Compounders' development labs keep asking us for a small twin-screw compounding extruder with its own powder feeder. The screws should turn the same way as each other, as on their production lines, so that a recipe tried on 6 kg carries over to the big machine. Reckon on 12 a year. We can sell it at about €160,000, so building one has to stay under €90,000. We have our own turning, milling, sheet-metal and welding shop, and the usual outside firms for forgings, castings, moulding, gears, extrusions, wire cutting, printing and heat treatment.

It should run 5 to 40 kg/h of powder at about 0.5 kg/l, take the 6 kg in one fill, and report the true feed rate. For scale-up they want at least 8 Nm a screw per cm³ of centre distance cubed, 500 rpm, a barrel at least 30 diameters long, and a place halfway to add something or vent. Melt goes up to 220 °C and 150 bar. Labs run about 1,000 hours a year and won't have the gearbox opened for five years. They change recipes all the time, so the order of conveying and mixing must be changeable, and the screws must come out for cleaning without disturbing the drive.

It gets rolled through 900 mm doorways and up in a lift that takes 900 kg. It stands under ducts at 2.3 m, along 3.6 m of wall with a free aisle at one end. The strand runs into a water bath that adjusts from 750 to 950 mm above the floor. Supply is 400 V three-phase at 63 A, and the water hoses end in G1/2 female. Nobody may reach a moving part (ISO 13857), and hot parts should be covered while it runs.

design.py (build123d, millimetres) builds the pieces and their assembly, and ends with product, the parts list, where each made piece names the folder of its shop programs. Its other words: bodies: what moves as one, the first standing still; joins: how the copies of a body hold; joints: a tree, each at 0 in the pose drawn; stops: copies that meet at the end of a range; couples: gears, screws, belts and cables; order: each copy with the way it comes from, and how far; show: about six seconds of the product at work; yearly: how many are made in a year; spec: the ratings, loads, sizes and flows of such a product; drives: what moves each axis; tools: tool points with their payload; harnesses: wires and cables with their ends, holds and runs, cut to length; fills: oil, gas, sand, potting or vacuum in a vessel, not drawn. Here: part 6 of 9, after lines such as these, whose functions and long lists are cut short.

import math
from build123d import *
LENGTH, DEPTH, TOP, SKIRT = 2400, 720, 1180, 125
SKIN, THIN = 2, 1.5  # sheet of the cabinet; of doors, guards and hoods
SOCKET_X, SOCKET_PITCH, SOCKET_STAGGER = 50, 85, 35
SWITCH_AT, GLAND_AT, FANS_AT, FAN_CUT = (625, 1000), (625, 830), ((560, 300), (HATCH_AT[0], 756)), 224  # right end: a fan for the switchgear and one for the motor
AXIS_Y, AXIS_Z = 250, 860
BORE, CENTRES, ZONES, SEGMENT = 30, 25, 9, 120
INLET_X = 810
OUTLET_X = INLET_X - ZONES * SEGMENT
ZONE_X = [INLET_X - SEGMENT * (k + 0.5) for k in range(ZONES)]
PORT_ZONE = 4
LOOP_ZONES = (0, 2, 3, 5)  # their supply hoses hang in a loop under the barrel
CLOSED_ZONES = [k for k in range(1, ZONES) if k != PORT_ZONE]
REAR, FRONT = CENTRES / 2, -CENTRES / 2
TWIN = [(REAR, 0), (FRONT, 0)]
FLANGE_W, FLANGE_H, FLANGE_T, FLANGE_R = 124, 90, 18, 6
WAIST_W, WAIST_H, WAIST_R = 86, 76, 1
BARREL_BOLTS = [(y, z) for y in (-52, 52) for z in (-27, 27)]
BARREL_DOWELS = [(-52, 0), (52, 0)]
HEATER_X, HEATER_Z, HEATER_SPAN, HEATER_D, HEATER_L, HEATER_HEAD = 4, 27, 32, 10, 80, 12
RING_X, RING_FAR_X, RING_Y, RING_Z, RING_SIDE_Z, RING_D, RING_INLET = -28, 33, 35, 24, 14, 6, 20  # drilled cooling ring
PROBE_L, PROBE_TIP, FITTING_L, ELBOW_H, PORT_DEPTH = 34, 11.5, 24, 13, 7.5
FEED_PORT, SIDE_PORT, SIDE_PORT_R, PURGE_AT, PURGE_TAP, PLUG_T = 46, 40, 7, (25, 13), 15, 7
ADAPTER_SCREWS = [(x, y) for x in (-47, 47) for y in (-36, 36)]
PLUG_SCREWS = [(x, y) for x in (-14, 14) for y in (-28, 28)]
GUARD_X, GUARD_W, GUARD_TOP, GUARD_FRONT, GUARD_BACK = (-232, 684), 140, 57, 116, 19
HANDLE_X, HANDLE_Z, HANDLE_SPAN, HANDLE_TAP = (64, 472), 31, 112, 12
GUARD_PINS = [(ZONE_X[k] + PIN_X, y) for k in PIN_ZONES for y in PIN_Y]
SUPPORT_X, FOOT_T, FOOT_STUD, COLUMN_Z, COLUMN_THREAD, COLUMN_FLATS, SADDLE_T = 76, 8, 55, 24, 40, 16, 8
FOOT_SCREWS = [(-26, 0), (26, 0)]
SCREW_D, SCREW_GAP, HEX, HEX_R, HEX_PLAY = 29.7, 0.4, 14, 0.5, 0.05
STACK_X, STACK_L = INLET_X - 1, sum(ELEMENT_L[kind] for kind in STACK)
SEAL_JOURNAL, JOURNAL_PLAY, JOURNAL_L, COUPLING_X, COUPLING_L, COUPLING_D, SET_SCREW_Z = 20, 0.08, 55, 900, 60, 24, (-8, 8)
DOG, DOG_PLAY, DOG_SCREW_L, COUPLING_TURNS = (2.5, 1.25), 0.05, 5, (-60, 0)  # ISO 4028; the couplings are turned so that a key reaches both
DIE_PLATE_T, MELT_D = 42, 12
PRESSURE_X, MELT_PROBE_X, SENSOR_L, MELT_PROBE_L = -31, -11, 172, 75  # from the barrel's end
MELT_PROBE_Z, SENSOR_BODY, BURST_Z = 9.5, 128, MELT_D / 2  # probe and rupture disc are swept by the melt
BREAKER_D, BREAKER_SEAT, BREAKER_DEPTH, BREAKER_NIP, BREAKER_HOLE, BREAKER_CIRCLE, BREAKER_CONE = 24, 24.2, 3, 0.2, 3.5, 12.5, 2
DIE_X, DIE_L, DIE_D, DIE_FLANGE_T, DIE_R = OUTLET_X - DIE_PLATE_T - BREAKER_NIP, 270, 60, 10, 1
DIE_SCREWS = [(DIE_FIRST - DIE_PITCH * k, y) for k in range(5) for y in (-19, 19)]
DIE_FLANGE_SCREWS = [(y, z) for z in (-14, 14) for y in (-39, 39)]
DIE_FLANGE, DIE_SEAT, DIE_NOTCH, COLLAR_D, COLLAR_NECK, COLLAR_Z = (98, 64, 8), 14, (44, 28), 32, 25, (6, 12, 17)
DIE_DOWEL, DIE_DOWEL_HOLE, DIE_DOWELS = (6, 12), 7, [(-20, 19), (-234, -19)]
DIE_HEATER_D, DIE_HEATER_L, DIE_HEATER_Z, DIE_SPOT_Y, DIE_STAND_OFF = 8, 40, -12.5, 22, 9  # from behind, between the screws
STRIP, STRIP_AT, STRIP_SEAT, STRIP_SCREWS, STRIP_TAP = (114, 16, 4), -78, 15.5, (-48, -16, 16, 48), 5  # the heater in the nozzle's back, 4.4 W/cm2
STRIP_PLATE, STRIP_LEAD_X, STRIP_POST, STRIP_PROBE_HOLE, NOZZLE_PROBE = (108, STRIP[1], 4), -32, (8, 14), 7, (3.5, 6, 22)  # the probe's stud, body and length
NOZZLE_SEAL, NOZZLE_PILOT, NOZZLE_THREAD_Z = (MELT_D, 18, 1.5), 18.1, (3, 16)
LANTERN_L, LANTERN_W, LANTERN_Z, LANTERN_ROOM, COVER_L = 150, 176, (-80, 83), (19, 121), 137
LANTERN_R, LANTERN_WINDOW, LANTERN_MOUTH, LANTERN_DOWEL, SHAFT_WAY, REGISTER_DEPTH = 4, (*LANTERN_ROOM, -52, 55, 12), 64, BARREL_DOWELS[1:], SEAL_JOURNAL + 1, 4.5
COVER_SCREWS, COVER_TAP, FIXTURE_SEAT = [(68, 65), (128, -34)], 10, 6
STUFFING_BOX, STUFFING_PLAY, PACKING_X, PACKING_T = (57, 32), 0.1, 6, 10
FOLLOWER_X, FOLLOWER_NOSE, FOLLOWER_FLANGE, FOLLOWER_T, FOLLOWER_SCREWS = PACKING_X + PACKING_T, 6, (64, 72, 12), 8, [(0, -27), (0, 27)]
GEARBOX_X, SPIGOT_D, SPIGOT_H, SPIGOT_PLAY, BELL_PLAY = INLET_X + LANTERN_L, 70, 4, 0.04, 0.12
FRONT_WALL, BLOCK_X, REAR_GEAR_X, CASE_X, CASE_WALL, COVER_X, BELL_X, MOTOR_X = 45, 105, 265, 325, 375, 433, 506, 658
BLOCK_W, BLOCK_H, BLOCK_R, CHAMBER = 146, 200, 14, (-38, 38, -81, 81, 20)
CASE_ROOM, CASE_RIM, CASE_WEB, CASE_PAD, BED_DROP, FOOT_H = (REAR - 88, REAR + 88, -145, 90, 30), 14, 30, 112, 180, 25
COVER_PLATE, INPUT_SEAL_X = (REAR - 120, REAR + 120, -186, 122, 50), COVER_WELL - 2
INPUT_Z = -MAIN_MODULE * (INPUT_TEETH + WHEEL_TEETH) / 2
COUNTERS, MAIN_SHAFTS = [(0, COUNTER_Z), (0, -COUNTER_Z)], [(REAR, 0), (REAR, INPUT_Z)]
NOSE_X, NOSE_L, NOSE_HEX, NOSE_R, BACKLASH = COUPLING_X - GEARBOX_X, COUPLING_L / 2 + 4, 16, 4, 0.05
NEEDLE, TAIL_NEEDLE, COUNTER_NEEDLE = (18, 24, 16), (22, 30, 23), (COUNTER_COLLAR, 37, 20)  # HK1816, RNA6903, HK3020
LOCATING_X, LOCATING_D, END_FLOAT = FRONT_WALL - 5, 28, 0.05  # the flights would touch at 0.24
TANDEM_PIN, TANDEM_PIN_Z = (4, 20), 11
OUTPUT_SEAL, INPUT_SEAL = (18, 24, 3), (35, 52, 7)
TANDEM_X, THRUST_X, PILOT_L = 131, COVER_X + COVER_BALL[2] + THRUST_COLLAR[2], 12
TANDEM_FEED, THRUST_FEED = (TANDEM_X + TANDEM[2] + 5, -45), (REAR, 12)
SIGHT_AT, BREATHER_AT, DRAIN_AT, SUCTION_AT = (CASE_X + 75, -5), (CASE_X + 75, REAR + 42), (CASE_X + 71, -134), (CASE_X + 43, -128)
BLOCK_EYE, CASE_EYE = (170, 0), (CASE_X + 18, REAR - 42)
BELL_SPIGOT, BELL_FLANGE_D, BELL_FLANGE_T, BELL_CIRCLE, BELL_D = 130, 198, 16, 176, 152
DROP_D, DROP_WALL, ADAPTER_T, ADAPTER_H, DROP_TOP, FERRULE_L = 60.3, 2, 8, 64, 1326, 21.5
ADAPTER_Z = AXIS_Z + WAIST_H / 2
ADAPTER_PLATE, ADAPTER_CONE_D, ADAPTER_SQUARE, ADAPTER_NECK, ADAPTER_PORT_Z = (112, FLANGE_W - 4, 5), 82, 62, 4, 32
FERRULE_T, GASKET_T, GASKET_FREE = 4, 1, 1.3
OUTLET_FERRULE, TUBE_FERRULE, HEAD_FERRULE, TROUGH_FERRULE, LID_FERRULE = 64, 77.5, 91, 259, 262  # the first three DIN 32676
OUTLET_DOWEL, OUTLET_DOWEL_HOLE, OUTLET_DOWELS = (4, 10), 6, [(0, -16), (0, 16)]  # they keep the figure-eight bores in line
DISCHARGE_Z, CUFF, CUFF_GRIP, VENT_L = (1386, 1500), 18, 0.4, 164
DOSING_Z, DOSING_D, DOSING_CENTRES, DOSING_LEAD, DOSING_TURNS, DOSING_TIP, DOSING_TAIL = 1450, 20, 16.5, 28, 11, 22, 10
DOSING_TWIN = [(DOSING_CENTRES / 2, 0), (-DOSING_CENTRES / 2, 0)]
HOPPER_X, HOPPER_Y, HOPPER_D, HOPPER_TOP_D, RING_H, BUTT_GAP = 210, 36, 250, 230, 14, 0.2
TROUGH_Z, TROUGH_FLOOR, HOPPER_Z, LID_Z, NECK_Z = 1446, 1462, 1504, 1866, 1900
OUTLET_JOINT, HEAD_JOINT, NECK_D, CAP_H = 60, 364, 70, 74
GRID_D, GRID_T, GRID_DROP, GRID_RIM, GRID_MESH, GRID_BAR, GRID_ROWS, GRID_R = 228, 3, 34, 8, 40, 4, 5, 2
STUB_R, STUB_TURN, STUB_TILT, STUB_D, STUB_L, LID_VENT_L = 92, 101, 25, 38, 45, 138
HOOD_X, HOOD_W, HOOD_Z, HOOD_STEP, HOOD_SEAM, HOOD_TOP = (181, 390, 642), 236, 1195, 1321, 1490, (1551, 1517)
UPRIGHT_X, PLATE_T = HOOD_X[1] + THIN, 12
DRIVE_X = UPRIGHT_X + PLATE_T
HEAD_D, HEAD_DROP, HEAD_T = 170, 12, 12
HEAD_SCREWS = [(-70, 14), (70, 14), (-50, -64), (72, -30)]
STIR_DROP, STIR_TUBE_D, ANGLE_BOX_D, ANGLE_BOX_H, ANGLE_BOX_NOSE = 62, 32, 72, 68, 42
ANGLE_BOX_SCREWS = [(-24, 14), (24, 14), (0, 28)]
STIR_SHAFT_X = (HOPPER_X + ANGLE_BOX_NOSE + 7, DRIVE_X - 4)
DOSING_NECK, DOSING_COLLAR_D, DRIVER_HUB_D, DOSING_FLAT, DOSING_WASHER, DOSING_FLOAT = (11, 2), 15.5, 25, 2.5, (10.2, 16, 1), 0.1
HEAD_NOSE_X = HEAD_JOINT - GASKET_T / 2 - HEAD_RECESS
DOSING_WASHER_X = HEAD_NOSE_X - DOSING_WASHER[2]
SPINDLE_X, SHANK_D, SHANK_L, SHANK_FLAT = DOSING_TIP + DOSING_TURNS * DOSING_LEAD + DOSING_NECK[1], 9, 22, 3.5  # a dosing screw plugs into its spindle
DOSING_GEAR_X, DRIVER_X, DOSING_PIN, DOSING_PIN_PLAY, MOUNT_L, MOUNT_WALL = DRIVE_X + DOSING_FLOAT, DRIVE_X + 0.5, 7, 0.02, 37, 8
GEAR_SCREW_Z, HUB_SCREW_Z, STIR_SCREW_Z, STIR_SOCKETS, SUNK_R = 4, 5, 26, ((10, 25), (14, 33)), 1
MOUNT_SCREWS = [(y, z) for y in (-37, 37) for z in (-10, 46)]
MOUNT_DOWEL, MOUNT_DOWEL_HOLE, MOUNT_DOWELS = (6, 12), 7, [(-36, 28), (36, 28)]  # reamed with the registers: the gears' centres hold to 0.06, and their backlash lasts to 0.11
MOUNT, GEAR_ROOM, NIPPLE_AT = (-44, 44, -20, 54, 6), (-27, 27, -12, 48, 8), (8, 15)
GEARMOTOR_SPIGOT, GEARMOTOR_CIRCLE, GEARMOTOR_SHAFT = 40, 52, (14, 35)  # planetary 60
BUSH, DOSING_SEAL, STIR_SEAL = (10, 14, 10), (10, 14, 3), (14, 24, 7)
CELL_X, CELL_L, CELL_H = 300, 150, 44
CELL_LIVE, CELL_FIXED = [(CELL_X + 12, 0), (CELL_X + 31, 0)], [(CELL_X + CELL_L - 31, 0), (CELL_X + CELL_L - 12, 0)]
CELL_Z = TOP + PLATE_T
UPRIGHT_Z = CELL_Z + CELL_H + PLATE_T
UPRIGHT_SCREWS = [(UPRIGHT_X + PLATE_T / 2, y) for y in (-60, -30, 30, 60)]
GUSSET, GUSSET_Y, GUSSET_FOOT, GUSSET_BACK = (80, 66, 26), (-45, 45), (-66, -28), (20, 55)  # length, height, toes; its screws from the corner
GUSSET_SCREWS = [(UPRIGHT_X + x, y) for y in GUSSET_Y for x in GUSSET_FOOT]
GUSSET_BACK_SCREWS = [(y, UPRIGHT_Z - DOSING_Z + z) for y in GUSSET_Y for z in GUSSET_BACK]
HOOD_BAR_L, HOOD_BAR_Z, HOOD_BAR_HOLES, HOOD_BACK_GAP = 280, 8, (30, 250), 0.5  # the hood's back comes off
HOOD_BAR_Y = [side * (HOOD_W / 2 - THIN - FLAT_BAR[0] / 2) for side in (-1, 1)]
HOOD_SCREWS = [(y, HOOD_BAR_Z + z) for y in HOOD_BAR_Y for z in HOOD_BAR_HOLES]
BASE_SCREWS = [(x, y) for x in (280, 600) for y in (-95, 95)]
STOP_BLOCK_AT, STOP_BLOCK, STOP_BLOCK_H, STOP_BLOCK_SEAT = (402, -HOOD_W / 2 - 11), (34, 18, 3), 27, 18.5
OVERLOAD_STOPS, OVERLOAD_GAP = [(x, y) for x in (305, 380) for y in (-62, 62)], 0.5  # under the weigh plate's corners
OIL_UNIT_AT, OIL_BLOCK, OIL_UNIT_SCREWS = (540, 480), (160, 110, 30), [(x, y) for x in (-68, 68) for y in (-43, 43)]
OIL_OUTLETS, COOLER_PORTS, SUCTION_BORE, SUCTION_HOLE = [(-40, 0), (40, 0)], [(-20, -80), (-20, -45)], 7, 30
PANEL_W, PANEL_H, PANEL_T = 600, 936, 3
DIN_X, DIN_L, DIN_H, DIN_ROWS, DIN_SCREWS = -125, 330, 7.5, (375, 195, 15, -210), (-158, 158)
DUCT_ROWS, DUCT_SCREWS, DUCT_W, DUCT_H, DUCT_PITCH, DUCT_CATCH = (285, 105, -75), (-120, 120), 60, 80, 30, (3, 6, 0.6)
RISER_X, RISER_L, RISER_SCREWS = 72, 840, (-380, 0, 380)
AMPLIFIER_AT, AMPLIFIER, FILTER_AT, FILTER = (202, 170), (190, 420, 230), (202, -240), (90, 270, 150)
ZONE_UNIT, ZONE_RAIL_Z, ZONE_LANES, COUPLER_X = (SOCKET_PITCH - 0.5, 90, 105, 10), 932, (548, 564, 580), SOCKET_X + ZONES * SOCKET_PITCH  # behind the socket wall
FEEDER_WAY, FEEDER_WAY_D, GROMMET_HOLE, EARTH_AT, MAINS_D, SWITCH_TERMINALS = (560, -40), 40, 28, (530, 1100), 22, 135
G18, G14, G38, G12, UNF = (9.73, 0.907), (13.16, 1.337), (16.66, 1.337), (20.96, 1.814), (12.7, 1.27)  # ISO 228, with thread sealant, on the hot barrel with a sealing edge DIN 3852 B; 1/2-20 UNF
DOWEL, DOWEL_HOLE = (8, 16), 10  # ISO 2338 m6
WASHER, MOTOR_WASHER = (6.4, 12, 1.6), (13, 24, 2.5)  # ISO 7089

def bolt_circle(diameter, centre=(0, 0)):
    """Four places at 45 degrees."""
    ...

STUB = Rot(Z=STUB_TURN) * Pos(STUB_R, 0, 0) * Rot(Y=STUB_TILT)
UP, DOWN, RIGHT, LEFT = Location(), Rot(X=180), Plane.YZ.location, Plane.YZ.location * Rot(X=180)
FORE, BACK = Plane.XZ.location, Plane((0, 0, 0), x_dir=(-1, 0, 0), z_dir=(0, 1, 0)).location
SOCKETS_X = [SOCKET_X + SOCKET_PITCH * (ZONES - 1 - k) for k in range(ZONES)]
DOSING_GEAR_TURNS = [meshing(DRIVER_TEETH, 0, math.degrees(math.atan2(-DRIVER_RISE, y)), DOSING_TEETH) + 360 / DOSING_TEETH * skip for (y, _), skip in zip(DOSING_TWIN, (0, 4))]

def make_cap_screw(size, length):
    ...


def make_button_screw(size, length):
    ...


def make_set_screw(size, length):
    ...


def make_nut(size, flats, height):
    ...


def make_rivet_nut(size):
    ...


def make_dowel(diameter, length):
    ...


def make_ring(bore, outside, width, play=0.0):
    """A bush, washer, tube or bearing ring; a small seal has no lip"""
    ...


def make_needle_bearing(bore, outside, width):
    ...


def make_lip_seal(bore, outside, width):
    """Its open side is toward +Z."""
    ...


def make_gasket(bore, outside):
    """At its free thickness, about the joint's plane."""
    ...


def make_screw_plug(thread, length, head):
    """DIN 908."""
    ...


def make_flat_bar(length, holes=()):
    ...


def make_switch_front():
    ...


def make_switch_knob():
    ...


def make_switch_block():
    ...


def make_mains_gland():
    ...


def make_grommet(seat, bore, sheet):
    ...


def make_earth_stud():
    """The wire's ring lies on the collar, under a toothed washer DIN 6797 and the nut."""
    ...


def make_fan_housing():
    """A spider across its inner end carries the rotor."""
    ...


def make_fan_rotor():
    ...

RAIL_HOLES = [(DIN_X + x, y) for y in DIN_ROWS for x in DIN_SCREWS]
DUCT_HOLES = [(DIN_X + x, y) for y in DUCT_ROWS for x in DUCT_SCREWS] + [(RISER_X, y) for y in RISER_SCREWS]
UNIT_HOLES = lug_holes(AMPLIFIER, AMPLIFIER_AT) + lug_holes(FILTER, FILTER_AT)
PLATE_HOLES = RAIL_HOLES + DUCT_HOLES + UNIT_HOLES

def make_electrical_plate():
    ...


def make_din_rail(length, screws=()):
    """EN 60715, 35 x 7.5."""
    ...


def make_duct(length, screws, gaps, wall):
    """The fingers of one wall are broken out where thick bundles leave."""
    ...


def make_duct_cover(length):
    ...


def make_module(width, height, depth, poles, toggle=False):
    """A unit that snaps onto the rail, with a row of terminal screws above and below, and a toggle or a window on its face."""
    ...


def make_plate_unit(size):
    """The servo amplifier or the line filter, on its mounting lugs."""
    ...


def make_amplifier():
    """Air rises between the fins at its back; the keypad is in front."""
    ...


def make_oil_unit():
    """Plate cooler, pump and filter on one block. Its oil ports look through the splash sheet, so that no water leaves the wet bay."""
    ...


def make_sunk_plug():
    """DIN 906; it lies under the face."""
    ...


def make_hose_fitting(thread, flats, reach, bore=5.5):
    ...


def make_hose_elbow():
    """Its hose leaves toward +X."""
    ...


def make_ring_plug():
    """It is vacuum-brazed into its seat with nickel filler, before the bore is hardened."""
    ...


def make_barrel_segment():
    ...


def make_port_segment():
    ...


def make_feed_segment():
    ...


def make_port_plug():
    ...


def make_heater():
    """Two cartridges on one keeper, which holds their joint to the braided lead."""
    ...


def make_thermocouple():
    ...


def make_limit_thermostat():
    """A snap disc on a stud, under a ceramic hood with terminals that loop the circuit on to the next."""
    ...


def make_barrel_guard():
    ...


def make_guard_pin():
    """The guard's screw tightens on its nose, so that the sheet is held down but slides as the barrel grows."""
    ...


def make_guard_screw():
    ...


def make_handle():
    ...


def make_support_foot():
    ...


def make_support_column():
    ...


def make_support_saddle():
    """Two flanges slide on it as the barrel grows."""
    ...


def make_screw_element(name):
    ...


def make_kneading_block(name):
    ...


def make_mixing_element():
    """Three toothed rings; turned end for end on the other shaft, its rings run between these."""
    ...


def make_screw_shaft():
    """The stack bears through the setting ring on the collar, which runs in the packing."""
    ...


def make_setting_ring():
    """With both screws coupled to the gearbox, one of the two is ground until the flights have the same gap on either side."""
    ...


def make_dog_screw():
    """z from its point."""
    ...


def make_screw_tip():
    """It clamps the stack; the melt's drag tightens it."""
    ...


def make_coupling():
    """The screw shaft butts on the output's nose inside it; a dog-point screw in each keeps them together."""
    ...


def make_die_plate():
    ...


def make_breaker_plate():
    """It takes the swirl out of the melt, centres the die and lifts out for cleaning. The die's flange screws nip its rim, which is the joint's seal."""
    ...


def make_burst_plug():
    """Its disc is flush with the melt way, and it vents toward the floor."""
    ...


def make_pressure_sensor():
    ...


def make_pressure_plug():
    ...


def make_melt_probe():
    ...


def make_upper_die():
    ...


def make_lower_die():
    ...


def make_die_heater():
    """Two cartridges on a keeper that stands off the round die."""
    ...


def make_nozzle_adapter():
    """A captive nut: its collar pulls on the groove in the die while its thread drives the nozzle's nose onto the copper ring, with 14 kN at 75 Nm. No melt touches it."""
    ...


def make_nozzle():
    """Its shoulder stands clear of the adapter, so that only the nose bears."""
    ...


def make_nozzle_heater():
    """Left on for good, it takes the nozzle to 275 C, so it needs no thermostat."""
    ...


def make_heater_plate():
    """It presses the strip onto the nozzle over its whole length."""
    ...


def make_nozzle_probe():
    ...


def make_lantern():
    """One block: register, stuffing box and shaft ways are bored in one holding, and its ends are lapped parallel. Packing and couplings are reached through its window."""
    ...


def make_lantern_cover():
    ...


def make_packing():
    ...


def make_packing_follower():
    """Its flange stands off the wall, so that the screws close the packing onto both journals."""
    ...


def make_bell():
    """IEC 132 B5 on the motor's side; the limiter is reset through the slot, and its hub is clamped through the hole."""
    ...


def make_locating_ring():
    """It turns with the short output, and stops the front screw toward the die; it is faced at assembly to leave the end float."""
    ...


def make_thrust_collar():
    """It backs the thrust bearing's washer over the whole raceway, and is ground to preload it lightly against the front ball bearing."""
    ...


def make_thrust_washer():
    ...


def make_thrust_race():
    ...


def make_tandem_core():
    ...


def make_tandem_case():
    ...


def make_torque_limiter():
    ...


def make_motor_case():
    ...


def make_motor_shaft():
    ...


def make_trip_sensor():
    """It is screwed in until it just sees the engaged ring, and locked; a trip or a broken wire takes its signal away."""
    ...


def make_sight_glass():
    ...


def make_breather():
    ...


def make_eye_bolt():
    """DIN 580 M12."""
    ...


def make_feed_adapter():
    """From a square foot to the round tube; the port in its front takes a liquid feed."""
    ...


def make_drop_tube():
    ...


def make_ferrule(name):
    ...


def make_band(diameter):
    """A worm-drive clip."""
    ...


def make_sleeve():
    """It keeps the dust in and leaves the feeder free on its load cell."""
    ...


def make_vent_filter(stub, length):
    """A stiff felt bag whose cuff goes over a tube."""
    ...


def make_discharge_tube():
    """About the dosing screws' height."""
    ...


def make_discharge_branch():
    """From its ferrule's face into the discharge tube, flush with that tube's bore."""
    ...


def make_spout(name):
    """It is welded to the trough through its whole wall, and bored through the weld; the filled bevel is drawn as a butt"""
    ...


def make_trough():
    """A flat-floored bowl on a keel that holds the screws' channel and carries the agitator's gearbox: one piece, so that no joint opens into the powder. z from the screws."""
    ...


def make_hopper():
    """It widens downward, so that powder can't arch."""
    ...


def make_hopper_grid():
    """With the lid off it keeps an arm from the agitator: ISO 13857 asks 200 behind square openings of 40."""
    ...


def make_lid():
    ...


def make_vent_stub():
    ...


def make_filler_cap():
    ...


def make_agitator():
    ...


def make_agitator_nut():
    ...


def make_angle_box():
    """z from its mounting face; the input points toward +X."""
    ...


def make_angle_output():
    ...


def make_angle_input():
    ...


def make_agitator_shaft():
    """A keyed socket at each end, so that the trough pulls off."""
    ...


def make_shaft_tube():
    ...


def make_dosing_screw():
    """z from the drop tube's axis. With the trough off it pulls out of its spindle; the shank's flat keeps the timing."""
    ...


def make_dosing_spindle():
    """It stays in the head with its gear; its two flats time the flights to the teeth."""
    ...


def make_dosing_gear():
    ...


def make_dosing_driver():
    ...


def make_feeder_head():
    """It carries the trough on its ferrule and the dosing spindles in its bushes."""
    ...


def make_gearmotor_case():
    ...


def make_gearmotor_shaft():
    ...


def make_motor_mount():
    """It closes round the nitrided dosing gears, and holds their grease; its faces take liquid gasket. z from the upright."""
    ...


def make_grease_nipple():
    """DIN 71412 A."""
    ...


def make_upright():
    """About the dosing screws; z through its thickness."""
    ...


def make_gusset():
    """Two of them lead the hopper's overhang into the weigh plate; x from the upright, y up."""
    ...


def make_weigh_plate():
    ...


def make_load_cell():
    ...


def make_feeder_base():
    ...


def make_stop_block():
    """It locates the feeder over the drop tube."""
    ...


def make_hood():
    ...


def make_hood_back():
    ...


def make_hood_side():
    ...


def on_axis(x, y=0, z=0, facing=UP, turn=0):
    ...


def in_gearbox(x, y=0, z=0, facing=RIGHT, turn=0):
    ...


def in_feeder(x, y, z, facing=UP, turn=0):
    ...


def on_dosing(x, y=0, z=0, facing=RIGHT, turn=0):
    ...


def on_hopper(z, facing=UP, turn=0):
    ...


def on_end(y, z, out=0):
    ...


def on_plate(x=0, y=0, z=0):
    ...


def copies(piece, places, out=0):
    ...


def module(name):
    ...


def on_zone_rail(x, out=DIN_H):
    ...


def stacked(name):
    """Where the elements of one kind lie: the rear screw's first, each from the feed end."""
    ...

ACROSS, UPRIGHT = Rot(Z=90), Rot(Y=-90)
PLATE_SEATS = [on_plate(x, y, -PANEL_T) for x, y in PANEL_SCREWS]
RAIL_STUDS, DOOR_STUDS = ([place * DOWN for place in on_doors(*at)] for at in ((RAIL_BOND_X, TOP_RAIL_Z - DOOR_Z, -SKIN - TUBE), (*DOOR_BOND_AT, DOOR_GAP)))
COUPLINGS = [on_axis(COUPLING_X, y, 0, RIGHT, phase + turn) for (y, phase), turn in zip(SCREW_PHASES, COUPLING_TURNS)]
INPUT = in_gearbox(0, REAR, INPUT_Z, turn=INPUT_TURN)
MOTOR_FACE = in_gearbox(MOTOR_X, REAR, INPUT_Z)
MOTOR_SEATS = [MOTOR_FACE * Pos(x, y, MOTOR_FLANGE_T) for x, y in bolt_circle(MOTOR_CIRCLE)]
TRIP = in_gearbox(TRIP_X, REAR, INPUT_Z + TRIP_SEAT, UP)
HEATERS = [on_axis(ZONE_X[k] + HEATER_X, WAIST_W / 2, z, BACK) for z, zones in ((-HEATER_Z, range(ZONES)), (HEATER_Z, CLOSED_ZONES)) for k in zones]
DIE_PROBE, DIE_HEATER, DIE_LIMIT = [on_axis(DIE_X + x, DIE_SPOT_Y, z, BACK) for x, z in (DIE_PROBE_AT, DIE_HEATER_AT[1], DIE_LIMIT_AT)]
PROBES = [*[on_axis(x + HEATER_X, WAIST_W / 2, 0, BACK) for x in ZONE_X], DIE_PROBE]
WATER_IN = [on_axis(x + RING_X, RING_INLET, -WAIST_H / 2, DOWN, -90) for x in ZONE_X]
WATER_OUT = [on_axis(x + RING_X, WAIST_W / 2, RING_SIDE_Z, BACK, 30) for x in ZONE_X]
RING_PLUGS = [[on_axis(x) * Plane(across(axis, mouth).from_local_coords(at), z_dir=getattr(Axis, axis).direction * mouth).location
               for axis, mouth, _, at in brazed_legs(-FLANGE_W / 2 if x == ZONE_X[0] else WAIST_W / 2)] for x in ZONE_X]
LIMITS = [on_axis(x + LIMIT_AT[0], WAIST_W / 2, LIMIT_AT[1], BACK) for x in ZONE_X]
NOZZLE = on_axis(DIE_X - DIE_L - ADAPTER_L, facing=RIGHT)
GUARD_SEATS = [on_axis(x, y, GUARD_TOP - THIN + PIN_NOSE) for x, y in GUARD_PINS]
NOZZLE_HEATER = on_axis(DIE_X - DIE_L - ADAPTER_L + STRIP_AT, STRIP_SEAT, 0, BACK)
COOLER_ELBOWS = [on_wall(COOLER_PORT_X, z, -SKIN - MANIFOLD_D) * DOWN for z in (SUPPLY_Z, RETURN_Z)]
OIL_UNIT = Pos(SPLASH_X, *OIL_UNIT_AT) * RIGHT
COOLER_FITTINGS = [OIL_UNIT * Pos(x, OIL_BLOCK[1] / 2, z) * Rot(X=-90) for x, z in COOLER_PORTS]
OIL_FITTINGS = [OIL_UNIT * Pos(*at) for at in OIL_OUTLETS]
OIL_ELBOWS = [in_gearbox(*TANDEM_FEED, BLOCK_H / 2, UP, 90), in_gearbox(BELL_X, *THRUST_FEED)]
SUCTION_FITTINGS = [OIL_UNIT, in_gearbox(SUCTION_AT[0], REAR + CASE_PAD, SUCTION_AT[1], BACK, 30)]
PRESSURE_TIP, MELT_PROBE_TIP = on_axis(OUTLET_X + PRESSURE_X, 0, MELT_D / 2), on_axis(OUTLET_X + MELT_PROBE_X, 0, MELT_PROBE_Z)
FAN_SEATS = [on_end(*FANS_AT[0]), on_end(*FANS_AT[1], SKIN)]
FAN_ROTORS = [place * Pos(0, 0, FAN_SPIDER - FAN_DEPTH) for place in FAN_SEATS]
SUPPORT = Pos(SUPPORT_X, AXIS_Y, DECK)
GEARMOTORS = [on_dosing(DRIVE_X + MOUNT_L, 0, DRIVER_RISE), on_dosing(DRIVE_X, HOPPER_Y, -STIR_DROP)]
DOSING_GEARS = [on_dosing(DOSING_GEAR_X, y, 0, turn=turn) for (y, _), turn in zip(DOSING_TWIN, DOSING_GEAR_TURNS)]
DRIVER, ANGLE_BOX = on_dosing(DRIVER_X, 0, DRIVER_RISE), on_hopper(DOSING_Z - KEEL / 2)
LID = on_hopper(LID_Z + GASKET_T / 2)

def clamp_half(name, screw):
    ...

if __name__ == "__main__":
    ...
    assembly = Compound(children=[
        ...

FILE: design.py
        in_gearbox(LOCATING_X + END_FLOAT, FRONT) * make_locating_ring(),  # Locating ring-1
        in_gearbox(THRUST_X, REAR) * make_thrust_collar(),  # Thrust collar-1
        in_gearbox(BLOCK_X, FRONT) * make_needle_bearing(*TAIL_NEEDLE),  # Tail bearing-1
        in_gearbox(TANDEM_X, FRONT) * make_tandem_core(),  # Tandem bearing core-1
        in_gearbox(TANDEM_X, FRONT) * make_tandem_case(),  # Tandem bearing case-1
        in_gearbox(REAR_GEAR_X - TANDEM_PIN[1], FRONT, TANDEM_PIN_Z) * make_dowel(*TANDEM_PIN),  # Tandem pin-1
        in_gearbox(THRUST_X, REAR) * make_thrust_washer(),  # Thrust bearing washer-1
        in_gearbox(THRUST_X, REAR) * make_thrust_race(),  # Thrust bearing race-1
        *copies(make_lip_seal(*OUTPUT_SEAL), [in_gearbox(1 - SPIGOT_H, y) for y, _ in TWIN]),  # Output seal
        in_gearbox(INPUT_SEAL_X, REAR, INPUT_Z, LEFT) * make_lip_seal(*INPUT_SEAL),  # Input seal-1
        in_gearbox(SIGHT_AT[0], REAR + CASE_PAD, SIGHT_AT[1], BACK) * make_sight_glass(),  # Sight glass-1
        in_gearbox(DRAIN_AT[0], REAR + CASE_PAD, DRAIN_AT[1], BACK) * make_screw_plug(G38, 12, 22),  # Drain plug-1
        in_gearbox(*BREATHER_AT, CASE_PAD, UP) * make_breather(),  # Breather-1
        *copies(make_eye_bolt(), [in_gearbox(*BLOCK_EYE, BLOCK_H / 2, UP), in_gearbox(*CASE_EYE, CASE_PAD, UP)]),  # Eye bolt
        in_gearbox(TANDEM_FEED[0], -BLOCK_W / 2, 0, FORE) * make_sunk_plug(),  # Oil way plug-1
        *copies(make_hose_elbow(), OIL_ELBOWS),  # Oil elbow
        OIL_UNIT * make_oil_unit(),  # Oil unit-1
        *copies(make_button_screw(6, 12), [OIL_UNIT * Pos(x, y, THIN) for x, y in OIL_UNIT_SCREWS]),  # Oil unit screw
        *copies(make_hose_fitting(G18, 14, 5), OIL_FITTINGS),  # Oil fitting
        *copies(make_hose_fitting(G38, 22, 10, SUCTION_BORE), SUCTION_FITTINGS),  # Suction fitting
        *copies(make_hose_fitting(G18, 14, 5), COOLER_FITTINGS),  # Cooler fitting
        *copies(make_hose_elbow(), COOLER_ELBOWS),  # Cooler elbow
        INPUT * make_torque_limiter(),  # Torque limiter-1
        in_gearbox(0, REAR, INPUT_Z) * make_bell(),  # Bell housing-1
        *copies(make_cap_screw(10, 35), [in_gearbox(BELL_X + BELL_FLANGE_T, y, z) for y, z in bolt_circle(BELL_CIRCLE, MAIN_SHAFTS[1])]),  # Bell bolt
        TRIP * make_trip_sensor(),  # Trip sensor-1
        TRIP * make_nut(8, 13, 4),  # Trip sensor nut-1
        MOTOR_FACE * make_motor_case(),  # Motor case-1
        INPUT * Pos(0, 0, MOTOR_X) * make_motor_shaft(),  # Motor shaft-1
        *copies(make_ring(*MOTOR_WASHER), MOTOR_SEATS),  # Motor washer
        *copies(make_cap_screw(12, 40), MOTOR_SEATS, MOTOR_WASHER[2]),  # Motor bolt
        # lantern, barrel and guard
        on_axis(INLET_X) * make_lantern(),  # Lantern-1
        in_gearbox(-DOWEL[1] / 2, *LANTERN_DOWEL[0]) * make_dowel(*DOWEL),  # Lantern dowel-1
        *copies(make_cap_screw(12, 50), [on_axis(INLET_X + LANTERN_ROOM[1], y, z, LEFT) for y, z in BARREL_BOLTS]),  # Lantern bolt
        on_axis(INLET_X) * make_lantern_cover(),  # Lantern cover-1
        *copies(make_button_screw(5, 10), [on_axis(INLET_X + x, way * (LANTERN_W / 2 + THIN), z, facing) for way, facing in ((-1, FORE), (1, BACK)) for x, z in COVER_SCREWS]),  # Cover screw
        on_axis(INLET_X + PACKING_X, facing=RIGHT) * make_packing(),  # Packing-1
        on_axis(INLET_X + FOLLOWER_X, facing=RIGHT) * make_packing_follower(),  # Packing follower-1
        *copies(make_cap_screw(6, 20), [on_axis(INLET_X + FOLLOWER_X + FOLLOWER_NOSE + FOLLOWER_T, y, z, RIGHT) for y, z in FOLLOWER_SCREWS]),  # Follower screw
        on_axis(ZONE_X[0]) * make_feed_segment(),  # Feed segment-1
        *copies(make_barrel_segment(), [on_axis(ZONE_X[k]) for k in CLOSED_ZONES]),  # Barrel segment
        on_axis(ZONE_X[PORT_ZONE]) * make_port_segment(),  # Port segment-1
        *copies(make_dowel(*DOWEL), [on_axis(INLET_X - SEGMENT * k - 8, y, z, RIGHT) for k in range(ZONES + 1) for y, z in BARREL_DOWELS]),  # Barrel dowel
        *copies(make_cap_screw(10, 35), [on_axis(INLET_X + LANTERN_ROOM[0], y, z, RIGHT) for y, z in BARREL_BOLTS]
                + [on_axis(x + SEGMENT / 2 - FLANGE_T, y, z, LEFT) for x in ZONE_X[1:] for y, z in BARREL_BOLTS]),  # Barrel bolt
        on_axis(ZONE_X[PORT_ZONE]) * make_port_plug(),  # Port plug-1
        *copies(make_cap_screw(6, 16), [on_axis(ZONE_X[PORT_ZONE] + x, y, WAIST_H / 2 + PLUG_T) for x, y in PLUG_SCREWS]),  # Port screw
        *copies(make_ring_plug(), sum(RING_PLUGS, []), -PORT_DEPTH),  # Ring plug
        on_axis(ZONE_X[0] + RING_X, -FLANGE_W / 2, -RING_Z, FORE) * make_screw_plug(G18, 5, 14),  # Feed zone plug-1
        on_axis(ZONE_X[0] + PURGE_AT[0], -FLANGE_W / 2, PURGE_AT[1], FORE) * make_screw_plug(G14, 12, 18),  # Purge plug-1
        *copies(make_hose_fitting(G18, 14, 5), WATER_OUT + [WATER_IN[k] for k in LOOP_ZONES]),  # Barrel fitting
        *copies(make_hose_elbow(), [WATER_IN[k] for k in range(ZONES) if k not in LOOP_ZONES]),  # Barrel elbow
        *copies(make_heater(), HEATERS),  # Heater
        *copies(make_cap_screw(4, 20), [place * Pos(0, 0, HEATER_HEAD) for place in HEATERS]),  # Heater screw
        *copies(make_thermocouple(), PROBES),  # Thermocouple
        *copies(make_limit_thermostat(), LIMITS),  # Limit thermostat
        on_axis(0) * make_barrel_guard(),  # Barrel guard-1
        *copies(make_guard_pin(), [on_axis(x, y, FLANGE_H / 2) for x, y in GUARD_PINS]),  # Guard pin
        *copies(make_guard_screw(), GUARD_SEATS),  # Guard screw
        *copies(make_handle(), [on_axis(x, -GUARD_W / 2, HANDLE_Z, FORE) for x in HANDLE_X]),  # Guard handle
        *copies(make_button_screw(5, 12), [on_axis(x + end * HANDLE_SPAN / 2, THIN - GUARD_W / 2, HANDLE_Z, BACK) for x in HANDLE_X for end in (-1, 1)]),  # Handle screw
        SUPPORT * make_support_foot(),  # Support foot-1
        *copies(make_cap_screw(6, 20), [SUPPORT * Pos(x, y, FOOT_T) for x, y in FOOT_SCREWS]),  # Support screw
        SUPPORT * Pos(0, 0, COLUMN_Z - 10) * make_nut(20, 30, 10),  # Support nut-1
        SUPPORT * Pos(0, 0, COLUMN_Z) * make_support_column(),  # Support column-1
        on_axis(SUPPORT_X, 0, -FLANGE_H / 2) * make_support_saddle(),  # Support saddle-1
        # screws
        *copies(make_screw_shaft(), COUPLINGS, STACK_X - COUPLING_X),  # Screw shaft
        *copies(make_setting_ring(), COUPLINGS, STACK_X - COUPLING_X),  # Setting ring
        *copies(make_screw_element("Feed element"), stacked("Feed element")),  # Feed element
        *copies(make_screw_element("Conveying element"), stacked("Conveying element")),  # Conveying element
        *copies(make_screw_element("Reverse element"), stacked("Reverse element")),  # Reverse element
        *copies(make_kneading_block("Kneading block"), stacked("Kneading block")),  # Kneading block
        *copies(make_kneading_block("Neutral block"), stacked("Neutral block")),  # Neutral block
        *copies(make_mixing_element(), stacked("Mixing element")),  # Mixing element
        *copies(make_screw_tip(), [on_axis(STACK_X - STACK_L, y, 0, RIGHT) for y, _ in TWIN]),  # Screw tip
        *copies(make_coupling(), COUPLINGS),  # Coupling
        *copies(make_dog_screw(), [place * Pos(0, (flats - HEX_PLAY) / 2 - DOG[1], z) * BACK for place in COUPLINGS for flats, z in zip((HEX, NOSE_HEX), SET_SCREW_Z)]),  # Coupling screw
        # die
        on_axis(OUTLET_X) * make_die_plate(),  # Die plate-1
        *copies(make_cap_screw(10, 45), [on_axis(OUTLET_X - DIE_PLATE_T + 11, y, z, LEFT) for y, z in BARREL_BOLTS]),  # Die plate bolt
        PRESSURE_TIP * make_pressure_sensor(),  # Pressure sensor-1
        PRESSURE_TIP * make_pressure_plug(),  # Pressure plug-1
        MELT_PROBE_TIP * make_melt_probe(),  # Melt probe-1
        on_axis(OUTLET_X + PRESSURE_X, 0, -BURST_Z, DOWN) * make_burst_plug(),  # Burst plug-1
        on_axis(DIE_X + BREAKER_NIP / 2, facing=RIGHT) * make_breaker_plate(),  # Breaker plate-1
        on_axis(DIE_X) * make_upper_die(),  # Upper die-1
        on_axis(DIE_X) * make_lower_die(),  # Lower die-1
        *copies(make_cap_screw(8, 30), [on_axis(DIE_X + x, y, DIE_SEAT) for x, y in DIE_SCREWS]),  # Die screw
        *copies(make_cap_screw(8, 25), [on_axis(DIE_X - DIE_FLANGE_T, y, z, LEFT) for y, z in DIE_FLANGE_SCREWS]),  # Die flange screw
        DIE_HEATER * make_die_heater(),  # Die heater-1
        DIE_HEATER * Pos(0, 0, DIE_STAND_OFF + HEATER_HEAD) * make_cap_screw(4, 30),  # Die heater screw-1
        on_axis(DIE_X - DIE_L, facing=RIGHT) * make_nozzle_adapter(),  # Nozzle adapter-1
        NOZZLE * make_nozzle(),  # Nozzle-1
        on_axis(DIE_X - DIE_L + COLLAR_Z[2], facing=LEFT) * make_ring(*NOZZLE_SEAL),  # Nozzle seal-1
        NOZZLE_HEATER * make_nozzle_heater(),  # Nozzle heater-1
        NOZZLE_HEATER * Pos(0, 0, STRIP[2]) * make_heater_plate(),  # Heater plate-1
        *copies(make_cap_screw(3, 12), [NOZZLE_HEATER * Pos(x, 0, STRIP[2] + STRIP_PLATE[2]) for x in STRIP_SCREWS]),  # Nozzle heater screw
        NOZZLE_HEATER * make_nozzle_probe(),  # Nozzle thermocouple-1
        DIE_LIMIT * make_limit_thermostat(),  # Die thermostat-1
        *copies(make_dowel(*DIE_DOWEL), [on_axis(DIE_X + x, y, -DIE_DOWEL[1] / 2) for x, y in DIE_DOWELS]),  # Die dowel
        # drop tube and discharge head
        Pos(ZONE_X[0], AXIS_Y, ADAPTER_Z) * make_feed_adapter(),  # Feed adapter-1
        *copies(make_button_screw(6, 16), [Pos(ZONE_X[0] + x, AXIS_Y + y, ADAPTER_Z + ADAPTER_T) for x, y in ADAPTER_SCREWS]),  # Adapter screw
        Pos(ZONE_X[0], AXIS_Y - ADAPTER_SQUARE / 2, ADAPTER_Z + ADAPTER_PORT_Z) * FORE * make_screw_plug(G18, 5, 14),  # Adapter plug-1
        in_feeder(0, 0, ADAPTER_Z + ADAPTER_H) * make_drop_tube(),  # Drop tube-1
        in_feeder(0, 0, DROP_TOP - GASKET_T / 2, DOWN) * make_ferrule("Tube ferrule"),  # Tube ferrule-1
        in_feeder(0, 0, DROP_TOP + GASKET_T / 2) * make_sleeve(),  # Sleeve-1
        in_feeder(0, 0, DOSING_Z) * make_discharge_tube(),  # Discharge tube-1
        on_dosing(OUTLET_JOINT - GASKET_T / 2, facing=LEFT) * make_discharge_branch(),  # Discharge branch-1
        in_feeder(0, 0, DISCHARGE_Z[1] - CUFF) * make_vent_filter(DROP_D, VENT_L),  # Discharge filter-1

        *copies(make_band(DROP_D + 5), [in_feeder(0, 0, DISCHARGE_Z[0] + CUFF / 2, turn=-115), in_feeder(0, 0, DISCHARGE_Z[1] - CUFF / 2, turn=100)]),  # Tube band
        # trough, hopper and lid
        on_hopper(DOSING_Z) * make_trough(),  # Trough-1
        on_dosing(OUTLET_JOINT + GASKET_T / 2) * make_spout("Outlet spout"),  # Outlet spout-1
        on_dosing(HEAD_JOINT - GASKET_T / 2, facing=LEFT) * make_spout("Drive spout"),  # Drive spout-1
        on_hopper(HOPPER_Z + GASKET_T / 2) * make_ferrule("Hopper foot ring"),  # Hopper foot ring-1
        on_hopper(HOPPER_Z + GASKET_T / 2 + RING_H) * make_hopper(),  # Hopper-1
        on_hopper(LID_Z - GRID_DROP) * make_hopper_grid(),  # Hopper grid-1
        on_hopper(LID_Z - GASKET_T / 2, DOWN) * make_ferrule("Hopper top ring"),  # Hopper top ring-1
        LID * make_lid(),  # Lid-1
        on_hopper(NECK_Z - GASKET_T / 2, DOWN) * make_ferrule("Filler neck"),  # Filler neck-1
        on_hopper(NECK_Z + GASKET_T / 2) * make_filler_cap(),  # Filler cap-1
        LID * STUB * Pos(0, 0, -10) * make_vent_stub(),  # Vent stub-1
        LID * STUB * Pos(0, 0, STUB_L - CUFF) * make_vent_filter(STUB_D, LID_VENT_L),  # Lid filter-1
        LID * STUB * Pos(0, 0, STUB_L - CUFF / 2) * Rot(Z=90) * make_band(STUB_D + 5),  # Stub band-1
        on_dosing(OUTLET_JOINT) * make_gasket(40, OUTLET_FERRULE),  # Outlet gasket-1
        *copies(make_dowel(*OUTLET_DOWEL), [on_dosing(OUTLET_JOINT - OUTLET_DOWEL[1] / 2, y, z) for y, z in OUTLET_DOWELS]),  # Outlet dowel
        on_dosing(HEAD_JOINT) * make_gasket(NECK_D - 4, HEAD_FERRULE),  # Head gasket-1
        on_hopper(HOPPER_Z) * make_gasket(HOPPER_D - 8, TROUGH_FERRULE),  # Trough gasket-1
        on_hopper(LID_Z) * make_gasket(HOPPER_TOP_D, LID_FERRULE),  # Lid gasket-1
        clamp_half("Tube", True),  # Tube clamp-1
        clamp_half("Tube", False),  # Tube clamp back-1
        clamp_half("Outlet", True),  # Outlet clamp-1
        clamp_half("Outlet", False),  # Outlet clamp back-1
        clamp_half("Head", True),  # Head clamp-1
        clamp_half("Head", False),  # Head clamp back-1
        clamp_half("Trough", True),  # Trough clamp-1
        clamp_half("Trough", False),  # Trough clamp back-1
        clamp_half("Lid", True),  # Lid clamp-1
        clamp_half("Lid", False),  # Lid clamp back-1
        clamp_half("Neck", True),  # Neck clamp-1
        clamp_half("Neck", False),  # Neck clamp back-1
        # agitator and dosing screws
        on_hopper(TROUGH_FLOOR + 1) * make_agitator(),  # Agitator-1
        on_hopper(TROUGH_FLOOR + 6) * make_agitator_nut(),  # Agitator nut-1
        on_hopper(TROUGH_FLOOR - STIR_SEAL[2]) * make_ring(*STIR_SEAL),  # Agitator seal-1
        ANGLE_BOX * make_angle_box(),  # Angle gearbox-1
        ANGLE_BOX * make_angle_output(),  # Angle output-1
        on_dosing(HOPPER_X, HOPPER_Y, -STIR_DROP) * make_angle_input(),  # Angle input-1
        *copies(make_cap_screw(5, 70), [ANGLE_BOX * Pos(x, y, 6 - ANGLE_BOX_H) * DOWN for x, y in ANGLE_BOX_SCREWS]),  # Angle gearbox screw
        on_dosing(STIR_SHAFT_X[0], HOPPER_Y, -STIR_DROP) * make_agitator_shaft(),  # Agitator shaft-1
        on_dosing(HOPPER_X + ANGLE_BOX_NOSE, HOPPER_Y, -STIR_DROP) * make_shaft_tube(),  # Shaft tube-1
        *copies(make_dosing_screw(), [on_dosing(0, y, turn=turn) for (y, _), turn in zip(DOSING_TWIN, DOSING_GEAR_TURNS)]),  # Dosing screw
        *copies(make_dosing_spindle(), DOSING_GEARS, -DOSING_GEAR_X),  # Dosing spindle
        *copies(make_set_screw(4, 4), [place * Pos(SHANK_FLAT - DOSING_PIN_PLAY + 4, 0, SPINDLE_X + SHANK_L / 2 - DOSING_GEAR_X) * RIGHT for place in DOSING_GEARS]),  # Spindle screw
        *copies(make_dosing_gear(), DOSING_GEARS),  # Dosing gear
        *copies(make_set_screw(3, 4), [place * Pos(DOSING_FLAT - DOSING_PIN_PLAY + 4, 0, GEAR_SCREW_Z) * RIGHT for place in DOSING_GEARS]),  # Gear screw
        DRIVER * make_dosing_driver(),  # Dosing driver-1
        *copies(make_set_screw(5, 5), [place * Pos(-12, 0, 0) * LEFT for place in (DRIVER * Pos(0, 0, HUB_SCREW_Z), GEARMOTORS[1] * Pos(0, 0, -30))]),  # Hub screw
        on_dosing(0) * make_feeder_head(),  # Feeder head-1
        *copies(make_ring(*BUSH, 0.04), [on_dosing(x, y) for x in (HEAD_NOSE_X + 4, DRIVE_X - BUSH[2]) for y, _ in DOSING_TWIN]),  # Dosing bush
        *copies(make_ring(*DOSING_SEAL), [on_dosing(HEAD_NOSE_X, y) for y, _ in DOSING_TWIN]),  # Dosing seal
        *copies(make_ring(*DOSING_WASHER), [on_dosing(DOSING_WASHER_X, y) for y, _ in DOSING_TWIN]),  # Dosing washer
        *copies(make_cap_screw(6, 25), [on_dosing(HOOD_X[1] - HEAD_T, y, z, LEFT) for y, z in HEAD_SCREWS]),  # Head screw
        # feeder drive, scale and hood
        GEARMOTORS[0] * make_gearmotor_case(),  # Dosing motor case-1
        GEARMOTORS[0] * make_gearmotor_shaft(),  # Dosing motor shaft-1
        GEARMOTORS[1] * make_gearmotor_case(),  # Agitator motor case-1
        GEARMOTORS[1] * make_gearmotor_shaft(),  # Agitator motor shaft-1
        *copies(make_cap_screw(5, 16), [place * Pos(x, y, -grip) * DOWN for place, grip in zip(GEARMOTORS, (MOUNT_WALL, 6)) for x, y in bolt_circle(GEARMOTOR_CIRCLE)]),  # Gearmotor screw
        on_dosing(DRIVE_X) * make_motor_mount(),  # Motor mount-1
        *copies(make_dowel(*MOUNT_DOWEL), [on_dosing(DRIVE_X - MOUNT_DOWEL[1] / 2, y, z) for y, z in MOUNT_DOWELS]),  # Mount dowel
        on_dosing(DRIVE_X) * Pos(MOUNT[1], *NIPPLE_AT) * RIGHT * make_grease_nipple(),  # Grease nipple-1
        *copies(make_cap_screw(5, 45), [on_dosing(DRIVE_X + MOUNT_L, y, z) for y, z in MOUNT_SCREWS]),  # Mount screw
        on_dosing(UPRIGHT_X) * make_upright(),  # Upright-1
        in_feeder(0, 0, CELL_Z + CELL_H) * make_weigh_plate(),  # Weigh plate-1
        *copies(make_cap_screw(6, 20), [in_feeder(x, y, CELL_Z + CELL_H + 7, DOWN) for x, y in UPRIGHT_SCREWS + GUSSET_SCREWS]),  # Upright screw
        *copies(make_gusset(), [in_feeder(UPRIGHT_X, y, UPRIGHT_Z, FORE) for y in GUSSET_Y]),  # Gusset
        *copies(make_cap_screw(6, 25), [on_dosing(DRIVE_X, y, z) for y, z in GUSSET_BACK_SCREWS]),  # Gusset screw
        in_feeder(0, 0, CELL_Z) * make_load_cell(),  # Load cell-1
        *copies(make_cap_screw(6, 25), [in_feeder(x, y, UPRIGHT_Z) for x, y in CELL_LIVE]),  # Cell top screw
        *copies(make_cap_screw(6, 20), [in_feeder(x, y, TOP + 7, DOWN) for x, y in CELL_FIXED]),  # Cell foot screw
        in_feeder(0, 0, TOP) * make_feeder_base(),  # Feeder base-1
        *copies(make_cap_screw(6, 45), [in_feeder(x, y, CELL_Z + CELL_H - OVERLOAD_GAP - 6) for x, y in OVERLOAD_STOPS]),  # Overload stop
        *copies(make_nut(6, 10, 5.2), [in_feeder(x, y, CELL_Z) for x, y in OVERLOAD_STOPS]),  # Overload nut
        *copies(make_cap_screw(6, 25), [in_feeder(x, y, CELL_Z) for x, y in BASE_SCREWS]),  # Base screw
        in_feeder(*STOP_BLOCK_AT, TOP) * make_stop_block(),  # Stop block-1
        in_feeder(*STOP_BLOCK_AT, TOP + STOP_BLOCK_SEAT) * make_ring(*WASHER),  # Stop block washer-1
        in_feeder(*STOP_BLOCK_AT, TOP + STOP_BLOCK_SEAT + WASHER[2]) * make_cap_screw(6, 30),  # Stop block screw-1
        in_feeder(0, 0, HOOD_Z) * make_hood(),  # Hood-1
        in_feeder(HOOD_X[2], 0, HOOD_Z) * make_hood_back(),  # Hood back-1
        *copies(make_hood_side(), [in_feeder(0, y, HOOD_Z) for y in (-HOOD_W / 2, HOOD_W / 2 - THIN)]),  # Hood side
        *copies(make_flat_bar(HOOD_BAR_L, HOOD_BAR_HOLES), [in_feeder(HOOD_X[2] - THIN, y, HOOD_Z + HOOD_BAR_Z, RIGHT, 90) for y in HOOD_BAR_Y]),  # Hood bar
        *copies(make_button_screw(5, 8), [in_feeder(HOOD_X[2], y, HOOD_Z + z, RIGHT) for y, z in HOOD_SCREWS]),  # Hood screw
        # switchgear
        on_end(*SWITCH_AT) * make_switch_front(),  # Main switch front-1
        on_end(*SWITCH_AT) * make_switch_knob(),  # Main switch knob-1
        on_end(*SWITCH_AT) * make_switch_block(),  # Main switch block-1
        on_end(*GLAND_AT) * make_mains_gland(),  # Mains gland-1
        on_end(*GLAND_AT, -SKIN - 6) * make_nut(40, 46, 6),  # Gland nut-1
        *copies(make_earth_stud(), [on_end(*EARTH_AT, -SKIN) * DOWN, *RAIL_STUDS, *DOOR_STUDS]),  # Earth stud
        in_feeder(*FEEDER_WAY, TOP) * make_grommet(GROMMET_HOLE, 20, SKIN),  # Grommet-1
        *copies(make_fan_housing(), FAN_SEATS),  # Filter fan
        *copies(make_fan_rotor(), FAN_ROTORS),  # Fan rotor
        on_plate() * make_electrical_plate(),  # Electrical plate-1
        *copies(make_button_screw(6, 16), PLATE_SEATS, PANEL_T),  # Plate screw
        *copies(make_rivet_nut(5), [on_plate(x, y) for x, y in PLATE_HOLES]),  # Plate rivet nut
        *copies(make_din_rail(DIN_L, DIN_SCREWS), [on_plate(DIN_X, y) for y in DIN_ROWS]),  # Mounting rail
        *copies(make_duct(DIN_L, DUCT_SCREWS, (-90, 0, 60, 90), -1), [on_plate(DIN_X, y) for y in DUCT_ROWS]),  # Duct
        on_plate(RISER_X) * ACROSS * make_duct(RISER_L, RISER_SCREWS, DUCT_ROWS, 1),  # Riser duct-1
        *copies(make_duct_cover(DIN_L), [on_plate(DIN_X, y, DUCT_H) for y in DUCT_ROWS]),  # Duct cover
        on_plate(RISER_X, 0, DUCT_H) * ACROSS * make_duct_cover(RISER_L),  # Riser cover-1
        on_plate(*AMPLIFIER_AT) * make_amplifier(),  # Servo amplifier-1
        on_plate(*FILTER_AT) * make_plate_unit(FILTER),  # Line filter-1
        *copies(make_button_screw(5, 12), [on_plate(x, y, 1) for x, y in RAIL_HOLES] + [on_plate(x, y, 2) for x, y in DUCT_HOLES + UNIT_HOLES]),  # Switchgear screw
        module("Terminal strip"),  # Terminal strip-1
        module("Control breaker"),  # Control breaker-1
        module("Heat breaker"),  # Heat breaker-1
        module("Motor breaker"),  # Motor breaker-1
        module("Power supply"),  # Power supply-1
        module("Safety relay"),  # Safety relay-1
        module("Feeder contactor"),  # Feeder contactor-1
        module("Heat contactor"),  # Heat contactor-1
        module("Backup contactor"),  # Backup contactor-1
        module("Motor contactor"),  # Motor contactor-1
        module("Door monitor"),  # Door monitor-1
        module("Controller"),  # Controller-1
        module("Input module"),  # Input module-1
        module("Output module"),  # Output module-1
        on_zone_rail((SOCKET_X + COUPLER_X) / 2, 0) * make_din_rail((ZONES + 1) * SOCKET_PITCH),  # Zone rail-1
        *copies(make_module(*ZONE_UNIT), [on_zone_rail(x) for x in SOCKETS_X]),  # Zone controller
        on_zone_rail(COUPLER_X) * make_module(*ZONE_UNIT),  # Zone coupler-1
    ])


# ================================================================ product
PX, NX, PY, NY, PZ, NZ = [1, 0, 0], [-1, 0, 0], [0, 1, 0], [0, -1, 0], [0, 0, 1], [0, 0, -1]
STAINLESS, POLISHED, BLACK, GREY = "stainless steel", "polished stainless steel", "black plastic", "light grey plastic"


def point(place, x=0, y=0, z=0):
    return [round(v, 3) for v in (place * Pos(x, y, z)).position]


def way(place, x=0, y=0, z=0):
    return [round(v, 6) for v in (place * Pos(x, y, z)).position - place.position]


def run(name, last, first=1):
    return [f"{name}-{k}" for k in range(first, last + 1)]


def one(*names):
    return [f"{name}-1" for name in names]


def made(material, finish, *names, **words):
    return {name: {"folder": name.lower().replace(" ", "_"), "material": material, "finish": finish, **words} for name in names}


def bought(what, finish, grams, *threads, **words):
    return {"bought": what, "finish": finish, "grams": grams, **({"threads": list(threads)} if threads else {}), **words}


def standard(what, *names, finish=STAINLESS):
    return {name: {"bought": what, "finish": finish} for name in names}


def male(size, start, end, x=0, y=0):
    return {"male": True, "d": size[0], "pitch": size[1], "from": [x, y, start], "to": [x, y, end]}


def female(size, start, end, x=0, y=0):
    return {**male(size, start, end, x, y), "male": False}


def joined(how, *pairs):
    """Each pair is two copies or lists of copies; a single copy joins all of the other list."""
    lists = [[side if isinstance(side, list) else [side] for side in pair] for pair in pairs]
    return [[a[k % len(a)], b[k % len(b)], how] for a, b in lists for k in range(max(len(a), len(b)))]


def put(names, direction=None, travel=0):
    step = {"put": names if isinstance(names, list) else [names]}
    return {**step, "from": direction, "travel": travel} if direction else step


def lead_in(names, *moves):
    return {**put(names), "path": [list(move) for move in moves]}


def group(name, *steps):
    return {"group": name, "steps": list(steps)}


def hinge(name, place, on="frame", axis=(0, 0, 1), **words):
    return {"name": name, "type": "hinge", "on": on, "moves": name, "at": point(place), "axis": way(place, *axis), **words}


def slide(name, place, travel, **words):
    return {**hinge(name, place, **words), "type": "slide", "range": travel}


CASTOR = "heavy-duty swivel castor, cast nylon wheel 80 x 36, plate 100 x 85, 500 kg"
CASTOR_KINDS = {"Castor": CASTOR, "Brake castor": f"{CASTOR}, with total lock"}
CASTOR_PARTS = [[f"{kind} {part}-{k}" for part in ("plate", "fork", "wheel")] for kind in CASTOR_KINDS for k in (1, 2, 3)]
HINGE, LATCH = "weld-on lift-off hinge 14 x 80, stainless", "quarter-turn latch M22, square key 8"
TOUCH = "touch screen 9 in 24 V 18 W"
STOP, BUTTON = "emergency stop button 22 mm, two NC contacts, 24 V", "push button 22 mm, 24 V"
SERVICE, TOWER = "service interface with cover, RJ45 and USB", "signal tower 24 V 6 W, three lamps and a sounder"
PLUG, ISOLATOR = "angled plug M17, 3 pins, 250 V 10 A", "main switch 400 V 63 A, lockable"
MOTOR = "servomotor 400 V 20 kW, 96 Nm at 2000 rpm, IEC 132 B5, with encoder and forced-air fan"
FAN = "filter fan with external-rotor motor 24 V 19 W, 230 m3/h, 2400 rpm"
FEEDER_MOTORS = {"Dosing": "servo motor 24 V 120 W, 3200 rpm, with drive, encoder and gearhead 60, ratio 25",
                 "Agitator": "servo motor 24 V 60 W, 3200 rpm, with drive, encoder and gearhead 60, ratio 80"}
